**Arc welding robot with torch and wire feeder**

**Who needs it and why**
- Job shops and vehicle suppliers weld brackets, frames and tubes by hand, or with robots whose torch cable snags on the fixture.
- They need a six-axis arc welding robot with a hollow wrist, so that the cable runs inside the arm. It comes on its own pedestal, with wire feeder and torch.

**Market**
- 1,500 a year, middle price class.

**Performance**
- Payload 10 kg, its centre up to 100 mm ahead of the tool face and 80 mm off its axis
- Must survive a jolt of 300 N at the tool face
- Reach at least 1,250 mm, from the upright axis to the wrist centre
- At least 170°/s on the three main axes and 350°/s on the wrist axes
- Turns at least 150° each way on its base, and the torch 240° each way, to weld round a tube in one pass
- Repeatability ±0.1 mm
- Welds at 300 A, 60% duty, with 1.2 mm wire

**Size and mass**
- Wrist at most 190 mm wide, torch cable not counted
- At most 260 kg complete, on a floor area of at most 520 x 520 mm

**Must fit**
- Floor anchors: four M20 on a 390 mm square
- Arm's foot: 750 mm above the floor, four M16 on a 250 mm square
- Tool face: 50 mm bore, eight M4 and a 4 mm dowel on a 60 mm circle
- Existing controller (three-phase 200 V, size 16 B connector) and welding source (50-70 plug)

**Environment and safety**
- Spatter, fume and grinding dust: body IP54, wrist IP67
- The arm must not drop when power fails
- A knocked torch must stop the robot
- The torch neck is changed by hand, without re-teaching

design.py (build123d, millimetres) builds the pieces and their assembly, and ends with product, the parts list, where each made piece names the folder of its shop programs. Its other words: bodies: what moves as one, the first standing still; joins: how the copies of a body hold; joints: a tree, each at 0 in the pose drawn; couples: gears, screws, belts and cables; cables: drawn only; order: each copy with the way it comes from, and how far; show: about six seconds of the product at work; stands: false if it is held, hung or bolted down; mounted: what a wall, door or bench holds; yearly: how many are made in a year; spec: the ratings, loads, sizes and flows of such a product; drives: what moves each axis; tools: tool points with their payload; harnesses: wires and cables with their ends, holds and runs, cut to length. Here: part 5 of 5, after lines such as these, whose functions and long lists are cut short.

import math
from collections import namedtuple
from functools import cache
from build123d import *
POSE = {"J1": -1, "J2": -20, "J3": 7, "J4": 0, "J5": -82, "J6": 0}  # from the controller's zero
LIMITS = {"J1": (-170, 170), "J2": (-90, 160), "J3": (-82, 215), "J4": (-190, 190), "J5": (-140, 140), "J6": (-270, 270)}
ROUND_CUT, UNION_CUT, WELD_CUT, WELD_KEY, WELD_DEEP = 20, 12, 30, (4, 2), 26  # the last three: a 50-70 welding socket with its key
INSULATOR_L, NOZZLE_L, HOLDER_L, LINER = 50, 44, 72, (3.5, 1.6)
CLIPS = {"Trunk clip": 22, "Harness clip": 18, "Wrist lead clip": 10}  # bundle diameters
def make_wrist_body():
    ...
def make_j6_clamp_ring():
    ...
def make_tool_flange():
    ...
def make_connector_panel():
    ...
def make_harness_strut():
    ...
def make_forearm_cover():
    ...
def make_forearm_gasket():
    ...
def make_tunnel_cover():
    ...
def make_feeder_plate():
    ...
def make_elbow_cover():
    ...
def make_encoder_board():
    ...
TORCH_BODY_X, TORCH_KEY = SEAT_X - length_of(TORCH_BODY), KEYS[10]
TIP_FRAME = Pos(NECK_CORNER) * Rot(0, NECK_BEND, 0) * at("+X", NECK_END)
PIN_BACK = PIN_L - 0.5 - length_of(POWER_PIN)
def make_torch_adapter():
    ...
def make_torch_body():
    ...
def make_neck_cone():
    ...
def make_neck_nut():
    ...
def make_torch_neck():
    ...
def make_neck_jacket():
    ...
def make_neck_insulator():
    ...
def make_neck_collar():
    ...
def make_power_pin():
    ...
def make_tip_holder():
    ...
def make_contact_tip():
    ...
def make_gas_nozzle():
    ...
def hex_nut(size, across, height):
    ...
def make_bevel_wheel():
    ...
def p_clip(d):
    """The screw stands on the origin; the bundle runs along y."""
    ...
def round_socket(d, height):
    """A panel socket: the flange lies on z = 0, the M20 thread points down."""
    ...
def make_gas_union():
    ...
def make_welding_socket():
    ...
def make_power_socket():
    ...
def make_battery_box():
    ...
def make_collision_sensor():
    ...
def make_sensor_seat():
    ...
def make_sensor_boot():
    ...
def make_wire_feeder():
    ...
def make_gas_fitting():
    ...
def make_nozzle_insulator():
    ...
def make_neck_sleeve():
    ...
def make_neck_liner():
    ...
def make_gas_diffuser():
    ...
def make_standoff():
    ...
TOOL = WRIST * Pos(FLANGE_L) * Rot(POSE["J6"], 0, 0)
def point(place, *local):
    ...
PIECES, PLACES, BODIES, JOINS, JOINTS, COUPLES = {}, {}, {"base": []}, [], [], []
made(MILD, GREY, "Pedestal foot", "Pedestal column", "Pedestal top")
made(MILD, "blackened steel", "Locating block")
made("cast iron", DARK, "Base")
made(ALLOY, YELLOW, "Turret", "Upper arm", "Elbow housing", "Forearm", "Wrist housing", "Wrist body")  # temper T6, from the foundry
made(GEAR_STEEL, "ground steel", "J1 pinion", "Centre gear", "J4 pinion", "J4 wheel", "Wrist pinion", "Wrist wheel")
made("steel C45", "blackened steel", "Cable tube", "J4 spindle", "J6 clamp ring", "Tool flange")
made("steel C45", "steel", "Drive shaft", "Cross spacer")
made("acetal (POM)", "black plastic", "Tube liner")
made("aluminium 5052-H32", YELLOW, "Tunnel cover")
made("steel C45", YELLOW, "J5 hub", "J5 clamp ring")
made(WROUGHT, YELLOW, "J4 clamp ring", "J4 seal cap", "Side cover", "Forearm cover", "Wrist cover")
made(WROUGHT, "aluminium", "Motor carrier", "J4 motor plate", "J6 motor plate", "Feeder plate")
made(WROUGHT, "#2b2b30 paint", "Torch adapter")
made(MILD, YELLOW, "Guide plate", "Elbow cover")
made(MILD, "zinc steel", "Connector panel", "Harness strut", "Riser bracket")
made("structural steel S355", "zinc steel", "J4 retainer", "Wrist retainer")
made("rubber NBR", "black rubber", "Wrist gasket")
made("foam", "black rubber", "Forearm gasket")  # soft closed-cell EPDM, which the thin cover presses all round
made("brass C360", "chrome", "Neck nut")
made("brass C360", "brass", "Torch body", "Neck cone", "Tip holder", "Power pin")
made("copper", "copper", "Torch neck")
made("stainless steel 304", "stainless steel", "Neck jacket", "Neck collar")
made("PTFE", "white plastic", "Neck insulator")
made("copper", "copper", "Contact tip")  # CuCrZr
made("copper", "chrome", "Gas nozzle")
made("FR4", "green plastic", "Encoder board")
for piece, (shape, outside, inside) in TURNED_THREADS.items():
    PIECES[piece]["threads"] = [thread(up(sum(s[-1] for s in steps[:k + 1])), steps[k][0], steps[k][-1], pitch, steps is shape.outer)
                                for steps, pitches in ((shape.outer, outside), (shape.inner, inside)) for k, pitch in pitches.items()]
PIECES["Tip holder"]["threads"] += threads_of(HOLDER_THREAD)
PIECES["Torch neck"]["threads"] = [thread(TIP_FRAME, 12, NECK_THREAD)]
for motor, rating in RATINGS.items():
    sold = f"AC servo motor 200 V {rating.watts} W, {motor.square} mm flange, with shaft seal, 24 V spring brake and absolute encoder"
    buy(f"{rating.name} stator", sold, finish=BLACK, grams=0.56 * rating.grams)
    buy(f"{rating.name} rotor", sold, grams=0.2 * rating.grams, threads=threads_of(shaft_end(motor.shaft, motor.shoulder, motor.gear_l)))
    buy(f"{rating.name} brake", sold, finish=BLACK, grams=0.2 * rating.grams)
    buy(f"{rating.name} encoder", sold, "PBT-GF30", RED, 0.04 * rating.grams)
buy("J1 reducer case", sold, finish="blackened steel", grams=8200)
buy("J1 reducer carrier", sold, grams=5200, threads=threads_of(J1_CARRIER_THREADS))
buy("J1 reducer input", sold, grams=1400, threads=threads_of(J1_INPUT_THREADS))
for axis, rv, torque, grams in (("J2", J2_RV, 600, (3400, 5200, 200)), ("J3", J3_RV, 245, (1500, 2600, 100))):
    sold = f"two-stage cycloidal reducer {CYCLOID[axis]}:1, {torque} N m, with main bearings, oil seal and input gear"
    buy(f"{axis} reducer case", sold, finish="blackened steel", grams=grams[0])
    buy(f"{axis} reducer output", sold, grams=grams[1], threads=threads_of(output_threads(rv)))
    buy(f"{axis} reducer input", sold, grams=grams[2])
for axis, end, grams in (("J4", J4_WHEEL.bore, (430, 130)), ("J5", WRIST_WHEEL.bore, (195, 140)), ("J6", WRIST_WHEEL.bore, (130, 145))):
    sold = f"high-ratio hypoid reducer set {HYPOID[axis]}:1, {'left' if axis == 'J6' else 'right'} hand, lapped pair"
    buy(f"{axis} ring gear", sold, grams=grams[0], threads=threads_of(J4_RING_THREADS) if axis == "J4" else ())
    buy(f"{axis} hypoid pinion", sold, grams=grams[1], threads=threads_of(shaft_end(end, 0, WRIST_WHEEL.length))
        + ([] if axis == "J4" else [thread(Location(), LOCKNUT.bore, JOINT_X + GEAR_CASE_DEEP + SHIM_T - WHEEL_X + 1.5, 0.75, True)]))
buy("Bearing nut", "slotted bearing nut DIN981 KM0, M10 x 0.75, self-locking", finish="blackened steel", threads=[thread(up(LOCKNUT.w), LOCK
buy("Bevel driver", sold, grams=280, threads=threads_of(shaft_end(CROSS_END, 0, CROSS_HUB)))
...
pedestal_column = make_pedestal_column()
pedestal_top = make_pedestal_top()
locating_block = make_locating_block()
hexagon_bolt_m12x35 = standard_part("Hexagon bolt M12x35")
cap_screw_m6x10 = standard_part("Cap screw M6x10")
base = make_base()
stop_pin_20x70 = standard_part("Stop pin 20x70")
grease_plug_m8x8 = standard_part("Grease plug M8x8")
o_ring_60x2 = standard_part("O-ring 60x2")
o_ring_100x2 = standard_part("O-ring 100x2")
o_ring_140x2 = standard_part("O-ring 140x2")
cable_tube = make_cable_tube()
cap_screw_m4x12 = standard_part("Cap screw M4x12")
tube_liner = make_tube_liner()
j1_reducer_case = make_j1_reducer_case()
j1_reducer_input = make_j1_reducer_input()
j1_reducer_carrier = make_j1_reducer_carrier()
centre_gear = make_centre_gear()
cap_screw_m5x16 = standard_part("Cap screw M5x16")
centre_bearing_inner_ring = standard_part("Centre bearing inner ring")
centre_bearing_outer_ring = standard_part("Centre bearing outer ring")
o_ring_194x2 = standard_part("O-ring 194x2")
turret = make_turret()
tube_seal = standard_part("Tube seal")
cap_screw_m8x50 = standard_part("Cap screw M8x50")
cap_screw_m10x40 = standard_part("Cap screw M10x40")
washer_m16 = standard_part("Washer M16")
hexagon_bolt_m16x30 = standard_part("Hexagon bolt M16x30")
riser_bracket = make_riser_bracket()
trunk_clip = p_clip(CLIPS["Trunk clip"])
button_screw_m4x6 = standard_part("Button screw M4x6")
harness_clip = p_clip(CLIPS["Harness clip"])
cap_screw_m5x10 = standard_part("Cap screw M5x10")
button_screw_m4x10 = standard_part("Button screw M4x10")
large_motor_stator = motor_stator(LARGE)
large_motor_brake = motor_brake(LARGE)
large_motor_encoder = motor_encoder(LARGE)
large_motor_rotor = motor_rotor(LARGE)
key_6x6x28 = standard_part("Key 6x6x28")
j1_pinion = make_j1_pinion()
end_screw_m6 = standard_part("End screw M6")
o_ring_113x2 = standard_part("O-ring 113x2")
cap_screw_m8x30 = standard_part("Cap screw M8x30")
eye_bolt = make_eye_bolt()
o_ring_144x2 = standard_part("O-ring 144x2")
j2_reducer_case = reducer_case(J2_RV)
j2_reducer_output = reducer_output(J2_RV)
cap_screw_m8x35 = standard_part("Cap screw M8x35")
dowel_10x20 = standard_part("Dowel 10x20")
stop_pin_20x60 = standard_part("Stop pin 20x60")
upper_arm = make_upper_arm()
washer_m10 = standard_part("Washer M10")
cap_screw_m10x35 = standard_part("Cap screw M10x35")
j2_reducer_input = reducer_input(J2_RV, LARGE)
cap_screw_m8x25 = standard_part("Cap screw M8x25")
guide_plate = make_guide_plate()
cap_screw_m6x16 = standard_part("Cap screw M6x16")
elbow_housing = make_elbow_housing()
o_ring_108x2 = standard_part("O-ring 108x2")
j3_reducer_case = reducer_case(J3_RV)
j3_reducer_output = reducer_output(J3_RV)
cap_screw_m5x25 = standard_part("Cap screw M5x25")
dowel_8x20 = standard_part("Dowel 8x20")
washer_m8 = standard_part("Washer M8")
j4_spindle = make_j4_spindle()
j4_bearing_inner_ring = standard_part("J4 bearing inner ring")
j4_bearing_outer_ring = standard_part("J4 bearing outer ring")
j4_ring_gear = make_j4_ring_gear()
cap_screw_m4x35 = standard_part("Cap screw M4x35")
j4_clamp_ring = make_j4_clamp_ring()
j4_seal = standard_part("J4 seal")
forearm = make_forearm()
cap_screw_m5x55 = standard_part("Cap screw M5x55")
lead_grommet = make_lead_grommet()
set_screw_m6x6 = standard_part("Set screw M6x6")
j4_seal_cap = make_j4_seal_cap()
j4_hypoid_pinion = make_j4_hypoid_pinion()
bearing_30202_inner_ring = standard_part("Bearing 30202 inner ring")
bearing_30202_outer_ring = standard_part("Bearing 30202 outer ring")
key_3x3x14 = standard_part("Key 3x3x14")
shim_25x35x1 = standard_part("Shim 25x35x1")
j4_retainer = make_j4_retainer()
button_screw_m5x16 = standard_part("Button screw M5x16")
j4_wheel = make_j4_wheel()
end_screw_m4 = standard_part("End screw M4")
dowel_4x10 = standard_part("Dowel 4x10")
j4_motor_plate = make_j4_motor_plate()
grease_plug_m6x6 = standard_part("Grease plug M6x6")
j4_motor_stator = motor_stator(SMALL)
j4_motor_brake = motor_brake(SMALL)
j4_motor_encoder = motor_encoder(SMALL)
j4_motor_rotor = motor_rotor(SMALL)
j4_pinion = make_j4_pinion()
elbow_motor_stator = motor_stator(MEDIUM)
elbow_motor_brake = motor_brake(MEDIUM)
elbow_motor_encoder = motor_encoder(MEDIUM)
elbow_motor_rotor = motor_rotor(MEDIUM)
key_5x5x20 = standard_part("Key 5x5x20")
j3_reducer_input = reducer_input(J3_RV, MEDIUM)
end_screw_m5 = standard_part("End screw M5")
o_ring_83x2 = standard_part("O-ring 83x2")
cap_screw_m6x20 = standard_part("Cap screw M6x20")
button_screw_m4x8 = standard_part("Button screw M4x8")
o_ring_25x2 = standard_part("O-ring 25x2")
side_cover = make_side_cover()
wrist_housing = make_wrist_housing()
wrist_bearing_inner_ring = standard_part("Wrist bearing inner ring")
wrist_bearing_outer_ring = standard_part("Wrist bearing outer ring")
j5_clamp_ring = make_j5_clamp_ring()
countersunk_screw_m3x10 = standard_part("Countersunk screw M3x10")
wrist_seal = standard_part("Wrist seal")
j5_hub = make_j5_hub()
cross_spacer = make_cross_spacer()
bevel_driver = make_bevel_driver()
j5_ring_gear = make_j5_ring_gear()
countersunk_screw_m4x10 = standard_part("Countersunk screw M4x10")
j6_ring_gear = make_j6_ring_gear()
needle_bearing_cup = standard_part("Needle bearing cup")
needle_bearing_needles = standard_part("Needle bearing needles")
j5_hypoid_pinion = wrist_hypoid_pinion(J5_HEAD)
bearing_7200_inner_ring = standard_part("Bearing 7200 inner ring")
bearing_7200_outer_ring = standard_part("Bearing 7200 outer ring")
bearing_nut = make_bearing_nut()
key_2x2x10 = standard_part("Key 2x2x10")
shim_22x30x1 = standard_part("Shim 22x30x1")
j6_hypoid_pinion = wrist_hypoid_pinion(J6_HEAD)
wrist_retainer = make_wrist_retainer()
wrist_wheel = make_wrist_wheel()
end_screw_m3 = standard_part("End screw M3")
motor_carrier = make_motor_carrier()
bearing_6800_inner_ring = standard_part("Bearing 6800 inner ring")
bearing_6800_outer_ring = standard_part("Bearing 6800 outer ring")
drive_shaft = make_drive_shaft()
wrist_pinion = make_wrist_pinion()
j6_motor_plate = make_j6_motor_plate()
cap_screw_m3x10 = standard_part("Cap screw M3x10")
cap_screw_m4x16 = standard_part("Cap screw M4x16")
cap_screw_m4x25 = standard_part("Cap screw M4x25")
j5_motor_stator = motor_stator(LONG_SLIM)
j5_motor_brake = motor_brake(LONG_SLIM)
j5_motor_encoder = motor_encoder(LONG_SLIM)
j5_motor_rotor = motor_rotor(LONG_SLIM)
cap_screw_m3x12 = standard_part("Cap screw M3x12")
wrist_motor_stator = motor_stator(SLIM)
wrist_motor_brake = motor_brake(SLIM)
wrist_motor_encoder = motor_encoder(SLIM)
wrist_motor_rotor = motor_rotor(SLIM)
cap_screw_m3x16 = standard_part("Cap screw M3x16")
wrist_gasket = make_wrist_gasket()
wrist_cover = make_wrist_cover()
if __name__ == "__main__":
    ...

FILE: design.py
    button_screw_m3x10 = standard_part("Button screw M3x10")
    sealing_washer = standard_part("Sealing washer")
    bevel_wheel = make_bevel_wheel()
    tool_flange = make_tool_flange()
    cap_screw_m4x30 = standard_part("Cap screw M4x30")
    wrist_body = make_wrist_body()

    j6_rear_seal = standard_part("J6 rear seal")
    j6_clamp_ring = make_j6_clamp_ring()
    cap_screw_m3x14 = standard_part("Cap screw M3x14")
    countersunk_screw_m3x12 = standard_part("Countersunk screw M3x12")
    feeder_plate = make_feeder_plate()
    wire_feeder = make_wire_feeder()
    gas_fitting = make_gas_fitting()
    wrist_lead_clip = p_clip(CLIPS["Wrist lead clip"])
    cap_screw_m8x20 = standard_part("Cap screw M8x20")
    elbow_cover = make_elbow_cover()
    tool_socket = round_socket(30, 46)
    socket_nut = hex_nut(ROUND_CUT, 24, 4)
    gas_union = make_gas_union()
    union_nut = hex_nut(UNION_CUT, 15, 4)
    nut_m4 = standard_part("Nut M4")
    lock_washer = standard_part("Lock washer")
    cap_screw_m5x20 = standard_part("Cap screw M5x20")
    tunnel_cover = make_tunnel_cover()
    forearm_gasket = make_forearm_gasket()
    forearm_cover = make_forearm_cover()
    connector_panel = make_connector_panel()
    power_socket = make_power_socket()
    cap_screw_m4x8 = standard_part("Cap screw M4x8")
    battery_box = make_battery_box()
    signal_socket = round_socket(26, 24)
    welding_socket = make_welding_socket()
    welding_socket_nut = hex_nut(WELD_CUT, 36, 6)
    feeder_socket = round_socket(24, 22)
    cap_screw_m5x12 = standard_part("Cap screw M5x12")
    nut_m5 = standard_part("Nut M5")
    standoff = make_standoff()
    encoder_board = make_encoder_board()
    cap_screw_m3x6 = standard_part("Cap screw M3x6")
    harness_strut = make_harness_strut()
    torch_adapter = make_torch_adapter()
    collision_sensor = make_collision_sensor()
    sensor_boot = make_sensor_boot()
    sensor_seat = make_sensor_seat()
    cap_screw_m4x14 = standard_part("Cap screw M4x14")
    torch_body = make_torch_body()
    power_pin = make_power_pin()
    o_ring_9_5x2 = standard_part("O-ring 9.5x2")
    nylon_set_screw = standard_part("Nylon set screw")
    torch_neck = make_torch_neck()
    neck_sleeve = make_neck_sleeve()
    neck_jacket = make_neck_jacket()
    neck_collar = make_neck_collar()
    neck_nut = make_neck_nut()
    neck_insulator = make_neck_insulator()
    neck_cone = make_neck_cone()
    dowel_3x8 = standard_part("Dowel 3x8")
    neck_liner = make_neck_liner()
    tip_holder = make_tip_holder()
    contact_tip = make_contact_tip()
    nozzle_insulator = make_nozzle_insulator()
    gas_diffuser = make_gas_diffuser()
    gas_nozzle = make_gas_nozzle()
    assembly = Compound(children=[
        PLACES["Pedestal foot"][0] * pedestal_foot,  # Pedestal foot-1
        PLACES["Pedestal column"][0] * pedestal_column,  # Pedestal column-1
        PLACES["Pedestal top"][0] * pedestal_top,  # Pedestal top-1
        *[place * locating_block for place in PLACES["Locating block"]],  # Locating block
        *[place * hexagon_bolt_m12x35 for place in PLACES["Hexagon bolt M12x35"]],  # Hexagon bolt M12x35
        PLACES["Cap screw M6x10"][0] * cap_screw_m6x10,  # Cap screw M6x10-1
        PLACES["Base"][0] * base,  # Base-1
        *[place * stop_pin_20x70 for place in PLACES["Stop pin 20x70"]],  # Stop pin 20x70
        *[place * grease_plug_m8x8 for place in PLACES["Grease plug M8x8"]],  # Grease plug M8x8
        PLACES["O-ring 60x2"][0] * o_ring_60x2,  # O-ring 60x2-1
        PLACES["O-ring 100x2"][0] * o_ring_100x2,  # O-ring 100x2-1
        PLACES["O-ring 140x2"][0] * o_ring_140x2,  # O-ring 140x2-1
        PLACES["Cable tube"][0] * cable_tube,  # Cable tube-1
        *[place * cap_screw_m4x12 for place in PLACES["Cap screw M4x12"]],  # Cap screw M4x12
        PLACES["Tube liner"][0] * tube_liner,  # Tube liner-1
        PLACES["J1 reducer case"][0] * j1_reducer_case,  # J1 reducer case-1
        PLACES["J1 reducer input"][0] * j1_reducer_input,  # J1 reducer input-1
        PLACES["J1 reducer carrier"][0] * j1_reducer_carrier,  # J1 reducer carrier-1
        PLACES["Centre gear"][0] * centre_gear,  # Centre gear-1
        *[place * cap_screw_m5x16 for place in PLACES["Cap screw M5x16"]],  # Cap screw M5x16
        PLACES["Centre bearing inner ring"][0] * centre_bearing_inner_ring,  # Centre bearing inner ring-1
        PLACES["Centre bearing outer ring"][0] * centre_bearing_outer_ring,  # Centre bearing outer ring-1
        PLACES["O-ring 194x2"][0] * o_ring_194x2,  # O-ring 194x2-1
        PLACES["Turret"][0] * turret,  # Turret-1
        *[place * tube_seal for place in PLACES["Tube seal"]],  # Tube seal
        *[place * cap_screw_m8x50 for place in PLACES["Cap screw M8x50"]],  # Cap screw M8x50
        *[place * cap_screw_m10x40 for place in PLACES["Cap screw M10x40"]],  # Cap screw M10x40
        *[place * washer_m16 for place in PLACES["Washer M16"]],  # Washer M16
        *[place * hexagon_bolt_m16x30 for place in PLACES["Hexagon bolt M16x30"]],  # Hexagon bolt M16x30
        PLACES["Riser bracket"][0] * riser_bracket,  # Riser bracket-1
        *[place * trunk_clip for place in PLACES["Trunk clip"]],  # Trunk clip
        *[place * button_screw_m4x6 for place in PLACES["Button screw M4x6"]],  # Button screw M4x6
        *[place * harness_clip for place in PLACES["Harness clip"]],  # Harness clip
        *[place * cap_screw_m5x10 for place in PLACES["Cap screw M5x10"]],  # Cap screw M5x10
        *[place * button_screw_m4x10 for place in PLACES["Button screw M4x10"]],  # Button screw M4x10
        *[place * large_motor_stator for place in PLACES["Large motor stator"]],  # Large motor stator
        *[place * large_motor_brake for place in PLACES["Large motor brake"]],  # Large motor brake
        *[place * large_motor_encoder for place in PLACES["Large motor encoder"]],  # Large motor encoder
        *[place * large_motor_rotor for place in PLACES["Large motor rotor"]],  # Large motor rotor
        *[place * key_6x6x28 for place in PLACES["Key 6x6x28"]],  # Key 6x6x28
        PLACES["J1 pinion"][0] * j1_pinion,  # J1 pinion-1
        *[place * end_screw_m6 for place in PLACES["End screw M6"]],  # End screw M6
        *[place * o_ring_113x2 for place in PLACES["O-ring 113x2"]],  # O-ring 113x2
        *[place * cap_screw_m8x30 for place in PLACES["Cap screw M8x30"]],  # Cap screw M8x30
        PLACES["Eye bolt"][0] * eye_bolt,  # Eye bolt-1
        PLACES["O-ring 144x2"][0] * o_ring_144x2,  # O-ring 144x2-1
        PLACES["J2 reducer case"][0] * j2_reducer_case,  # J2 reducer case-1
        PLACES["J2 reducer output"][0] * j2_reducer_output,  # J2 reducer output-1
        *[place * cap_screw_m8x35 for place in PLACES["Cap screw M8x35"]],  # Cap screw M8x35
        PLACES["Dowel 10x20"][0] * dowel_10x20,  # Dowel 10x20-1
        *[place * stop_pin_20x60 for place in PLACES["Stop pin 20x60"]],  # Stop pin 20x60
        PLACES["Upper arm"][0] * upper_arm,  # Upper arm-1
        *[place * washer_m10 for place in PLACES["Washer M10"]],  # Washer M10
        *[place * cap_screw_m10x35 for place in PLACES["Cap screw M10x35"]],  # Cap screw M10x35
        PLACES["J2 reducer input"][0] * j2_reducer_input,  # J2 reducer input-1
        *[place * cap_screw_m8x25 for place in PLACES["Cap screw M8x25"]],  # Cap screw M8x25
        PLACES["Guide plate"][0] * guide_plate,  # Guide plate-1
        *[place * cap_screw_m6x16 for place in PLACES["Cap screw M6x16"]],  # Cap screw M6x16
        PLACES["Elbow housing"][0] * elbow_housing,  # Elbow housing-1
        PLACES["O-ring 108x2"][0] * o_ring_108x2,  # O-ring 108x2-1
        PLACES["J3 reducer case"][0] * j3_reducer_case,  # J3 reducer case-1
        PLACES["J3 reducer output"][0] * j3_reducer_output,  # J3 reducer output-1
        *[place * cap_screw_m5x25 for place in PLACES["Cap screw M5x25"]],  # Cap screw M5x25
        PLACES["Dowel 8x20"][0] * dowel_8x20,  # Dowel 8x20-1
        *[place * washer_m8 for place in PLACES["Washer M8"]],  # Washer M8
        PLACES["J4 spindle"][0] * j4_spindle,  # J4 spindle-1
        PLACES["J4 bearing inner ring"][0] * j4_bearing_inner_ring,  # J4 bearing inner ring-1
        PLACES["J4 bearing outer ring"][0] * j4_bearing_outer_ring,  # J4 bearing outer ring-1
        PLACES["J4 ring gear"][0] * j4_ring_gear,  # J4 ring gear-1
        *[place * cap_screw_m4x35 for place in PLACES["Cap screw M4x35"]],  # Cap screw M4x35
        PLACES["J4 clamp ring"][0] * j4_clamp_ring,  # J4 clamp ring-1
        PLACES["J4 seal"][0] * j4_seal,  # J4 seal-1
        PLACES["Forearm"][0] * forearm,  # Forearm-1
        *[place * cap_screw_m5x55 for place in PLACES["Cap screw M5x55"]],  # Cap screw M5x55
        PLACES["Lead grommet"][0] * lead_grommet,  # Lead grommet-1
        *[place * set_screw_m6x6 for place in PLACES["Set screw M6x6"]],  # Set screw M6x6
        PLACES["J4 seal cap"][0] * j4_seal_cap,  # J4 seal cap-1
        PLACES["J4 hypoid pinion"][0] * j4_hypoid_pinion,  # J4 hypoid pinion-1
        *[place * bearing_30202_inner_ring for place in PLACES["Bearing 30202 inner ring"]],  # Bearing 30202 inner ring
        *[place * bearing_30202_outer_ring for place in PLACES["Bearing 30202 outer ring"]],  # Bearing 30202 outer ring
        *[place * key_3x3x14 for place in PLACES["Key 3x3x14"]],  # Key 3x3x14
        *[place * shim_25x35x1 for place in PLACES["Shim 25x35x1"]],  # Shim 25x35x1
        PLACES["J4 retainer"][0] * j4_retainer,  # J4 retainer-1
        *[place * button_screw_m5x16 for place in PLACES["Button screw M5x16"]],  # Button screw M5x16
        PLACES["J4 wheel"][0] * j4_wheel,  # J4 wheel-1
        *[place * end_screw_m4 for place in PLACES["End screw M4"]],  # End screw M4
        *[place * dowel_4x10 for place in PLACES["Dowel 4x10"]],  # Dowel 4x10
        PLACES["J4 motor plate"][0] * j4_motor_plate,  # J4 motor plate-1
        *[place * grease_plug_m6x6 for place in PLACES["Grease plug M6x6"]],  # Grease plug M6x6
        PLACES["J4 motor stator"][0] * j4_motor_stator,  # J4 motor stator-1
        PLACES["J4 motor brake"][0] * j4_motor_brake,  # J4 motor brake-1
        PLACES["J4 motor encoder"][0] * j4_motor_encoder,  # J4 motor encoder-1
        PLACES["J4 motor rotor"][0] * j4_motor_rotor,  # J4 motor rotor-1
        PLACES["J4 pinion"][0] * j4_pinion,  # J4 pinion-1
        PLACES["Elbow motor stator"][0] * elbow_motor_stator,  # Elbow motor stator-1
        PLACES["Elbow motor brake"][0] * elbow_motor_brake,  # Elbow motor brake-1
        PLACES["Elbow motor encoder"][0] * elbow_motor_encoder,  # Elbow motor encoder-1
        PLACES["Elbow motor rotor"][0] * elbow_motor_rotor,  # Elbow motor rotor-1
        *[place * key_5x5x20 for place in PLACES["Key 5x5x20"]],  # Key 5x5x20
        PLACES["J3 reducer input"][0] * j3_reducer_input,  # J3 reducer input-1
        *[place * end_screw_m5 for place in PLACES["End screw M5"]],  # End screw M5
        PLACES["O-ring 83x2"][0] * o_ring_83x2,  # O-ring 83x2-1
        *[place * cap_screw_m6x20 for place in PLACES["Cap screw M6x20"]],  # Cap screw M6x20
        *[place * button_screw_m4x8 for place in PLACES["Button screw M4x8"]],  # Button screw M4x8
        PLACES["O-ring 25x2"][0] * o_ring_25x2,  # O-ring 25x2-1
        PLACES["Side cover"][0] * side_cover,  # Side cover-1
        PLACES["Wrist housing"][0] * wrist_housing,  # Wrist housing-1
        *[place * wrist_bearing_inner_ring for place in PLACES["Wrist bearing inner ring"]],  # Wrist bearing inner ring
        *[place * wrist_bearing_outer_ring for place in PLACES["Wrist bearing outer ring"]],  # Wrist bearing outer ring
        PLACES["J5 clamp ring"][0] * j5_clamp_ring,  # J5 clamp ring-1
        *[place * countersunk_screw_m3x10 for place in PLACES["Countersunk screw M3x10"]],  # Countersunk screw M3x10
        *[place * wrist_seal for place in PLACES["Wrist seal"]],  # Wrist seal
        PLACES["J5 hub"][0] * j5_hub,  # J5 hub-1
        PLACES["Cross spacer"][0] * cross_spacer,  # Cross spacer-1
        PLACES["Bevel driver"][0] * bevel_driver,  # Bevel driver-1
        PLACES["J5 ring gear"][0] * j5_ring_gear,  # J5 ring gear-1
        *[place * countersunk_screw_m4x10 for place in PLACES["Countersunk screw M4x10"]],  # Countersunk screw M4x10
        PLACES["J6 ring gear"][0] * j6_ring_gear,  # J6 ring gear-1
        *[place * needle_bearing_cup for place in PLACES["Needle bearing cup"]],  # Needle bearing cup
        *[place * needle_bearing_needles for place in PLACES["Needle bearing needles"]],  # Needle bearing needles
        PLACES["J5 hypoid pinion"][0] * j5_hypoid_pinion,  # J5 hypoid pinion-1
        *[place * bearing_7200_inner_ring for place in PLACES["Bearing 7200 inner ring"]],  # Bearing 7200 inner ring
        *[place * bearing_7200_outer_ring for place in PLACES["Bearing 7200 outer ring"]],  # Bearing 7200 outer ring
        *[place * bearing_nut for place in PLACES["Bearing nut"]],  # Bearing nut
        *[place * key_2x2x10 for place in PLACES["Key 2x2x10"]],  # Key 2x2x10
        *[place * shim_22x30x1 for place in PLACES["Shim 22x30x1"]],  # Shim 22x30x1
        PLACES["J6 hypoid pinion"][0] * j6_hypoid_pinion,  # J6 hypoid pinion-1
        PLACES["Wrist retainer"][0] * wrist_retainer,  # Wrist retainer-1
        *[place * wrist_wheel for place in PLACES["Wrist wheel"]],  # Wrist wheel
        *[place * end_screw_m3 for place in PLACES["End screw M3"]],  # End screw M3
        PLACES["Motor carrier"][0] * motor_carrier,  # Motor carrier-1
        *[place * bearing_6800_inner_ring for place in PLACES["Bearing 6800 inner ring"]],  # Bearing 6800 inner ring
        *[place * bearing_6800_outer_ring for place in PLACES["Bearing 6800 outer ring"]],  # Bearing 6800 outer ring
        PLACES["Drive shaft"][0] * drive_shaft,  # Drive shaft-1
        *[place * wrist_pinion for place in PLACES["Wrist pinion"]],  # Wrist pinion
        PLACES["J6 motor plate"][0] * j6_motor_plate,  # J6 motor plate-1
        *[place * cap_screw_m3x10 for place in PLACES["Cap screw M3x10"]],  # Cap screw M3x10
        *[place * cap_screw_m4x16 for place in PLACES["Cap screw M4x16"]],  # Cap screw M4x16
        PLACES["Cap screw M4x25"][0] * cap_screw_m4x25,  # Cap screw M4x25-1
        PLACES["J5 motor stator"][0] * j5_motor_stator,  # J5 motor stator-1
        PLACES["J5 motor brake"][0] * j5_motor_brake,  # J5 motor brake-1
        PLACES["J5 motor encoder"][0] * j5_motor_encoder,  # J5 motor encoder-1
        PLACES["J5 motor rotor"][0] * j5_motor_rotor,  # J5 motor rotor-1
        *[place * cap_screw_m3x12 for place in PLACES["Cap screw M3x12"]],  # Cap screw M3x12
        PLACES["Wrist motor stator"][0] * wrist_motor_stator,  # Wrist motor stator-1
        PLACES["Wrist motor brake"][0] * wrist_motor_brake,  # Wrist motor brake-1
        PLACES["Wrist motor encoder"][0] * wrist_motor_encoder,  # Wrist motor encoder-1
        PLACES["Wrist motor rotor"][0] * wrist_motor_rotor,  # Wrist motor rotor-1
        *[place * cap_screw_m3x16 for place in PLACES["Cap screw M3x16"]],  # Cap screw M3x16
        PLACES["Wrist gasket"][0] * wrist_gasket,  # Wrist gasket-1
        PLACES["Wrist cover"][0] * wrist_cover,  # Wrist cover-1
        *[place * button_screw_m3x10 for place in PLACES["Button screw M3x10"]],  # Button screw M3x10
        PLACES["Sealing washer"][0] * sealing_washer,  # Sealing washer-1
        PLACES["Bevel wheel"][0] * bevel_wheel,  # Bevel wheel-1
        PLACES["Tool flange"][0] * tool_flange,  # Tool flange-1
        *[place * cap_screw_m4x30 for place in PLACES["Cap screw M4x30"]],  # Cap screw M4x30
        PLACES["Wrist body"][0] * wrist_body,  # Wrist body-1
        PLACES["J6 rear seal"][0] * j6_rear_seal,  # J6 rear seal-1
        PLACES["J6 clamp ring"][0] * j6_clamp_ring,  # J6 clamp ring-1
        *[place * cap_screw_m3x14 for place in PLACES["Cap screw M3x14"]],  # Cap screw M3x14
        *[place * countersunk_screw_m3x12 for place in PLACES["Countersunk screw M3x12"]],  # Countersunk screw M3x12
        PLACES["Feeder plate"][0] * feeder_plate,  # Feeder plate-1
        PLACES["Wire feeder"][0] * wire_feeder,  # Wire feeder-1
        PLACES["Gas fitting"][0] * gas_fitting,  # Gas fitting-1
        PLACES["Wrist lead clip"][0] * wrist_lead_clip,  # Wrist lead clip-1
        *[place * cap_screw_m8x20 for place in PLACES["Cap screw M8x20"]],  # Cap screw M8x20
        PLACES["Elbow cover"][0] * elbow_cover,  # Elbow cover-1
        PLACES["Tool socket"][0] * tool_socket,  # Tool socket-1
        *[place * socket_nut for place in PLACES["Socket nut"]],  # Socket nut
        *[place * gas_union for place in PLACES["Gas union"]],  # Gas union
        *[place * union_nut for place in PLACES["Union nut"]],  # Union nut
        PLACES["Nut M4"][0] * nut_m4,  # Nut M4-1
        *[place * lock_washer for place in PLACES["Lock washer"]],  # Lock washer
        *[place * cap_screw_m5x20 for place in PLACES["Cap screw M5x20"]],  # Cap screw M5x20
        PLACES["Tunnel cover"][0] * tunnel_cover,  # Tunnel cover-1
        PLACES["Forearm gasket"][0] * forearm_gasket,  # Forearm gasket-1
        PLACES["Forearm cover"][0] * forearm_cover,  # Forearm cover-1
        PLACES["Connector panel"][0] * connector_panel,  # Connector panel-1
        PLACES["Power socket"][0] * power_socket,  # Power socket-1
        *[place * cap_screw_m4x8 for place in PLACES["Cap screw M4x8"]],  # Cap screw M4x8
        PLACES["Battery box"][0] * battery_box,  # Battery box-1
        PLACES["Signal socket"][0] * signal_socket,  # Signal socket-1
        PLACES["Welding socket"][0] * welding_socket,  # Welding socket-1
        PLACES["Welding socket nut"][0] * welding_socket_nut,  # Welding socket nut-1
        PLACES["Feeder socket"][0] * feeder_socket,  # Feeder socket-1
        *[place * cap_screw_m5x12 for place in PLACES["Cap screw M5x12"]],  # Cap screw M5x12
        PLACES["Nut M5"][0] * nut_m5,  # Nut M5-1
        *[place * standoff for place in PLACES["Standoff"]],  # Standoff
        PLACES["Encoder board"][0] * encoder_board,  # Encoder board-1
        *[place * cap_screw_m3x6 for place in PLACES["Cap screw M3x6"]],  # Cap screw M3x6
        PLACES["Harness strut"][0] * harness_strut,  # Harness strut-1
        PLACES["Torch adapter"][0] * torch_adapter,  # Torch adapter-1
        PLACES["Collision sensor"][0] * collision_sensor,  # Collision sensor-1
        PLACES["Sensor boot"][0] * sensor_boot,  # Sensor boot-1
        PLACES["Sensor seat"][0] * sensor_seat,  # Sensor seat-1
        *[place * cap_screw_m4x14 for place in PLACES["Cap screw M4x14"]],  # Cap screw M4x14
        PLACES["Torch body"][0] * torch_body,  # Torch body-1
        *[place * power_pin for place in PLACES["Power pin"]],  # Power pin
        *[place * o_ring_9_5x2 for place in PLACES["O-ring 9.5x2"]],  # O-ring 9.5x2
        PLACES["Nylon set screw"][0] * nylon_set_screw,  # Nylon set screw-1
        PLACES["Torch neck"][0] * torch_neck,  # Torch neck-1
        PLACES["Neck sleeve"][0] * neck_sleeve,  # Neck sleeve-1
        PLACES["Neck jacket"][0] * neck_jacket,  # Neck jacket-1
        PLACES["Neck collar"][0] * neck_collar,  # Neck collar-1
        PLACES["Neck nut"][0] * neck_nut,  # Neck nut-1
        PLACES["Neck insulator"][0] * neck_insulator,  # Neck insulator-1
        PLACES["Neck cone"][0] * neck_cone,  # Neck cone-1
        PLACES["Dowel 3x8"][0] * dowel_3x8,  # Dowel 3x8-1
        PLACES["Neck liner"][0] * neck_liner,  # Neck liner-1
        PLACES["Tip holder"][0] * tip_holder,  # Tip holder-1
        PLACES["Contact tip"][0] * contact_tip,  # Contact tip-1
        PLACES["Nozzle insulator"][0] * nozzle_insulator,  # Nozzle insulator-1
        PLACES["Gas diffuser"][0] * gas_diffuser,  # Gas diffuser-1
        PLACES["Gas nozzle"][0] * gas_nozzle,  # Gas nozzle-1
    ])

SEAM = [(-7, 18, -23, -27, -49, 11), (7, 18, -23, -25, -53, 23)]
COLLAR = [(12, -1, -43, 0, -48, 156), (7, 17, -22, 0, -51, 67), (23, 24, -13, 0, -53, -37), (26, 6, -36, 0, -48, -118)]


def weld(path, approach, step):
    moves = [{axis: angle - POSE[axis] for axis, angle in zip(POSE, angles)} for angles in path]
    return [{"move": moves[0], "seconds": approach}] + [{"move": move, "seconds": step, "steady": True} for move in moves[1:]]


PAYLOAD, BARE_ARM, PEDESTAL, WELDING_GEAR = 10, 130, 91, 9  # kg; the last two are estimates
product = {
    "name": "Six-axis hollow-wrist arc welding robot",
    "yearly": 1500,
    "pieces": PIECES,
    "bodies": BODIES,
    "joins": JOINS,
    "joints": sorted(JOINTS, key=lambda joint: (joint["name"] not in LIMITS, joint["name"])),
    "couples": COUPLES,
    "drives": DRIVES,
    "tools": [{"on": "Tool flange-1", "at": point(TOOL), "payload_kg": PAYLOAD}],
    "harnesses": HARNESSES,
    "cables": CONDUIT + JACKETS,
    "order": ORDER,
    "show": weld(SEAM, 1, 1.2) + weld(COLLAR, 0.9, 0.7) + [{"move": dict.fromkeys(POSE, 0), "seconds": 1.2}],
    "stands": False,
    "mounted": ["Pedestal foot-1"],  # by four M20 floor anchors
    "spec": {"grams": 1000 * (BARE_ARM + PEDESTAL + WELDING_GEAR), "volts": 200,
             "loads": [{"on": "Tool flange-1", "newtons": 3 * 10 * PAYLOAD, "way": [0, 0, -1], "at": point(TOOL)}],  # the payload at 3 g
             "flows": [{"of": "argon", "bar": 0.5, "in": point(TOOL, TORCH_BODY_X + PIN_BACK + 3, 0, 0), "out": point(TOOL * TIP_FRAME, 5.3, 0, HOLDER_L + 10), "bore": 0.7}]},
}
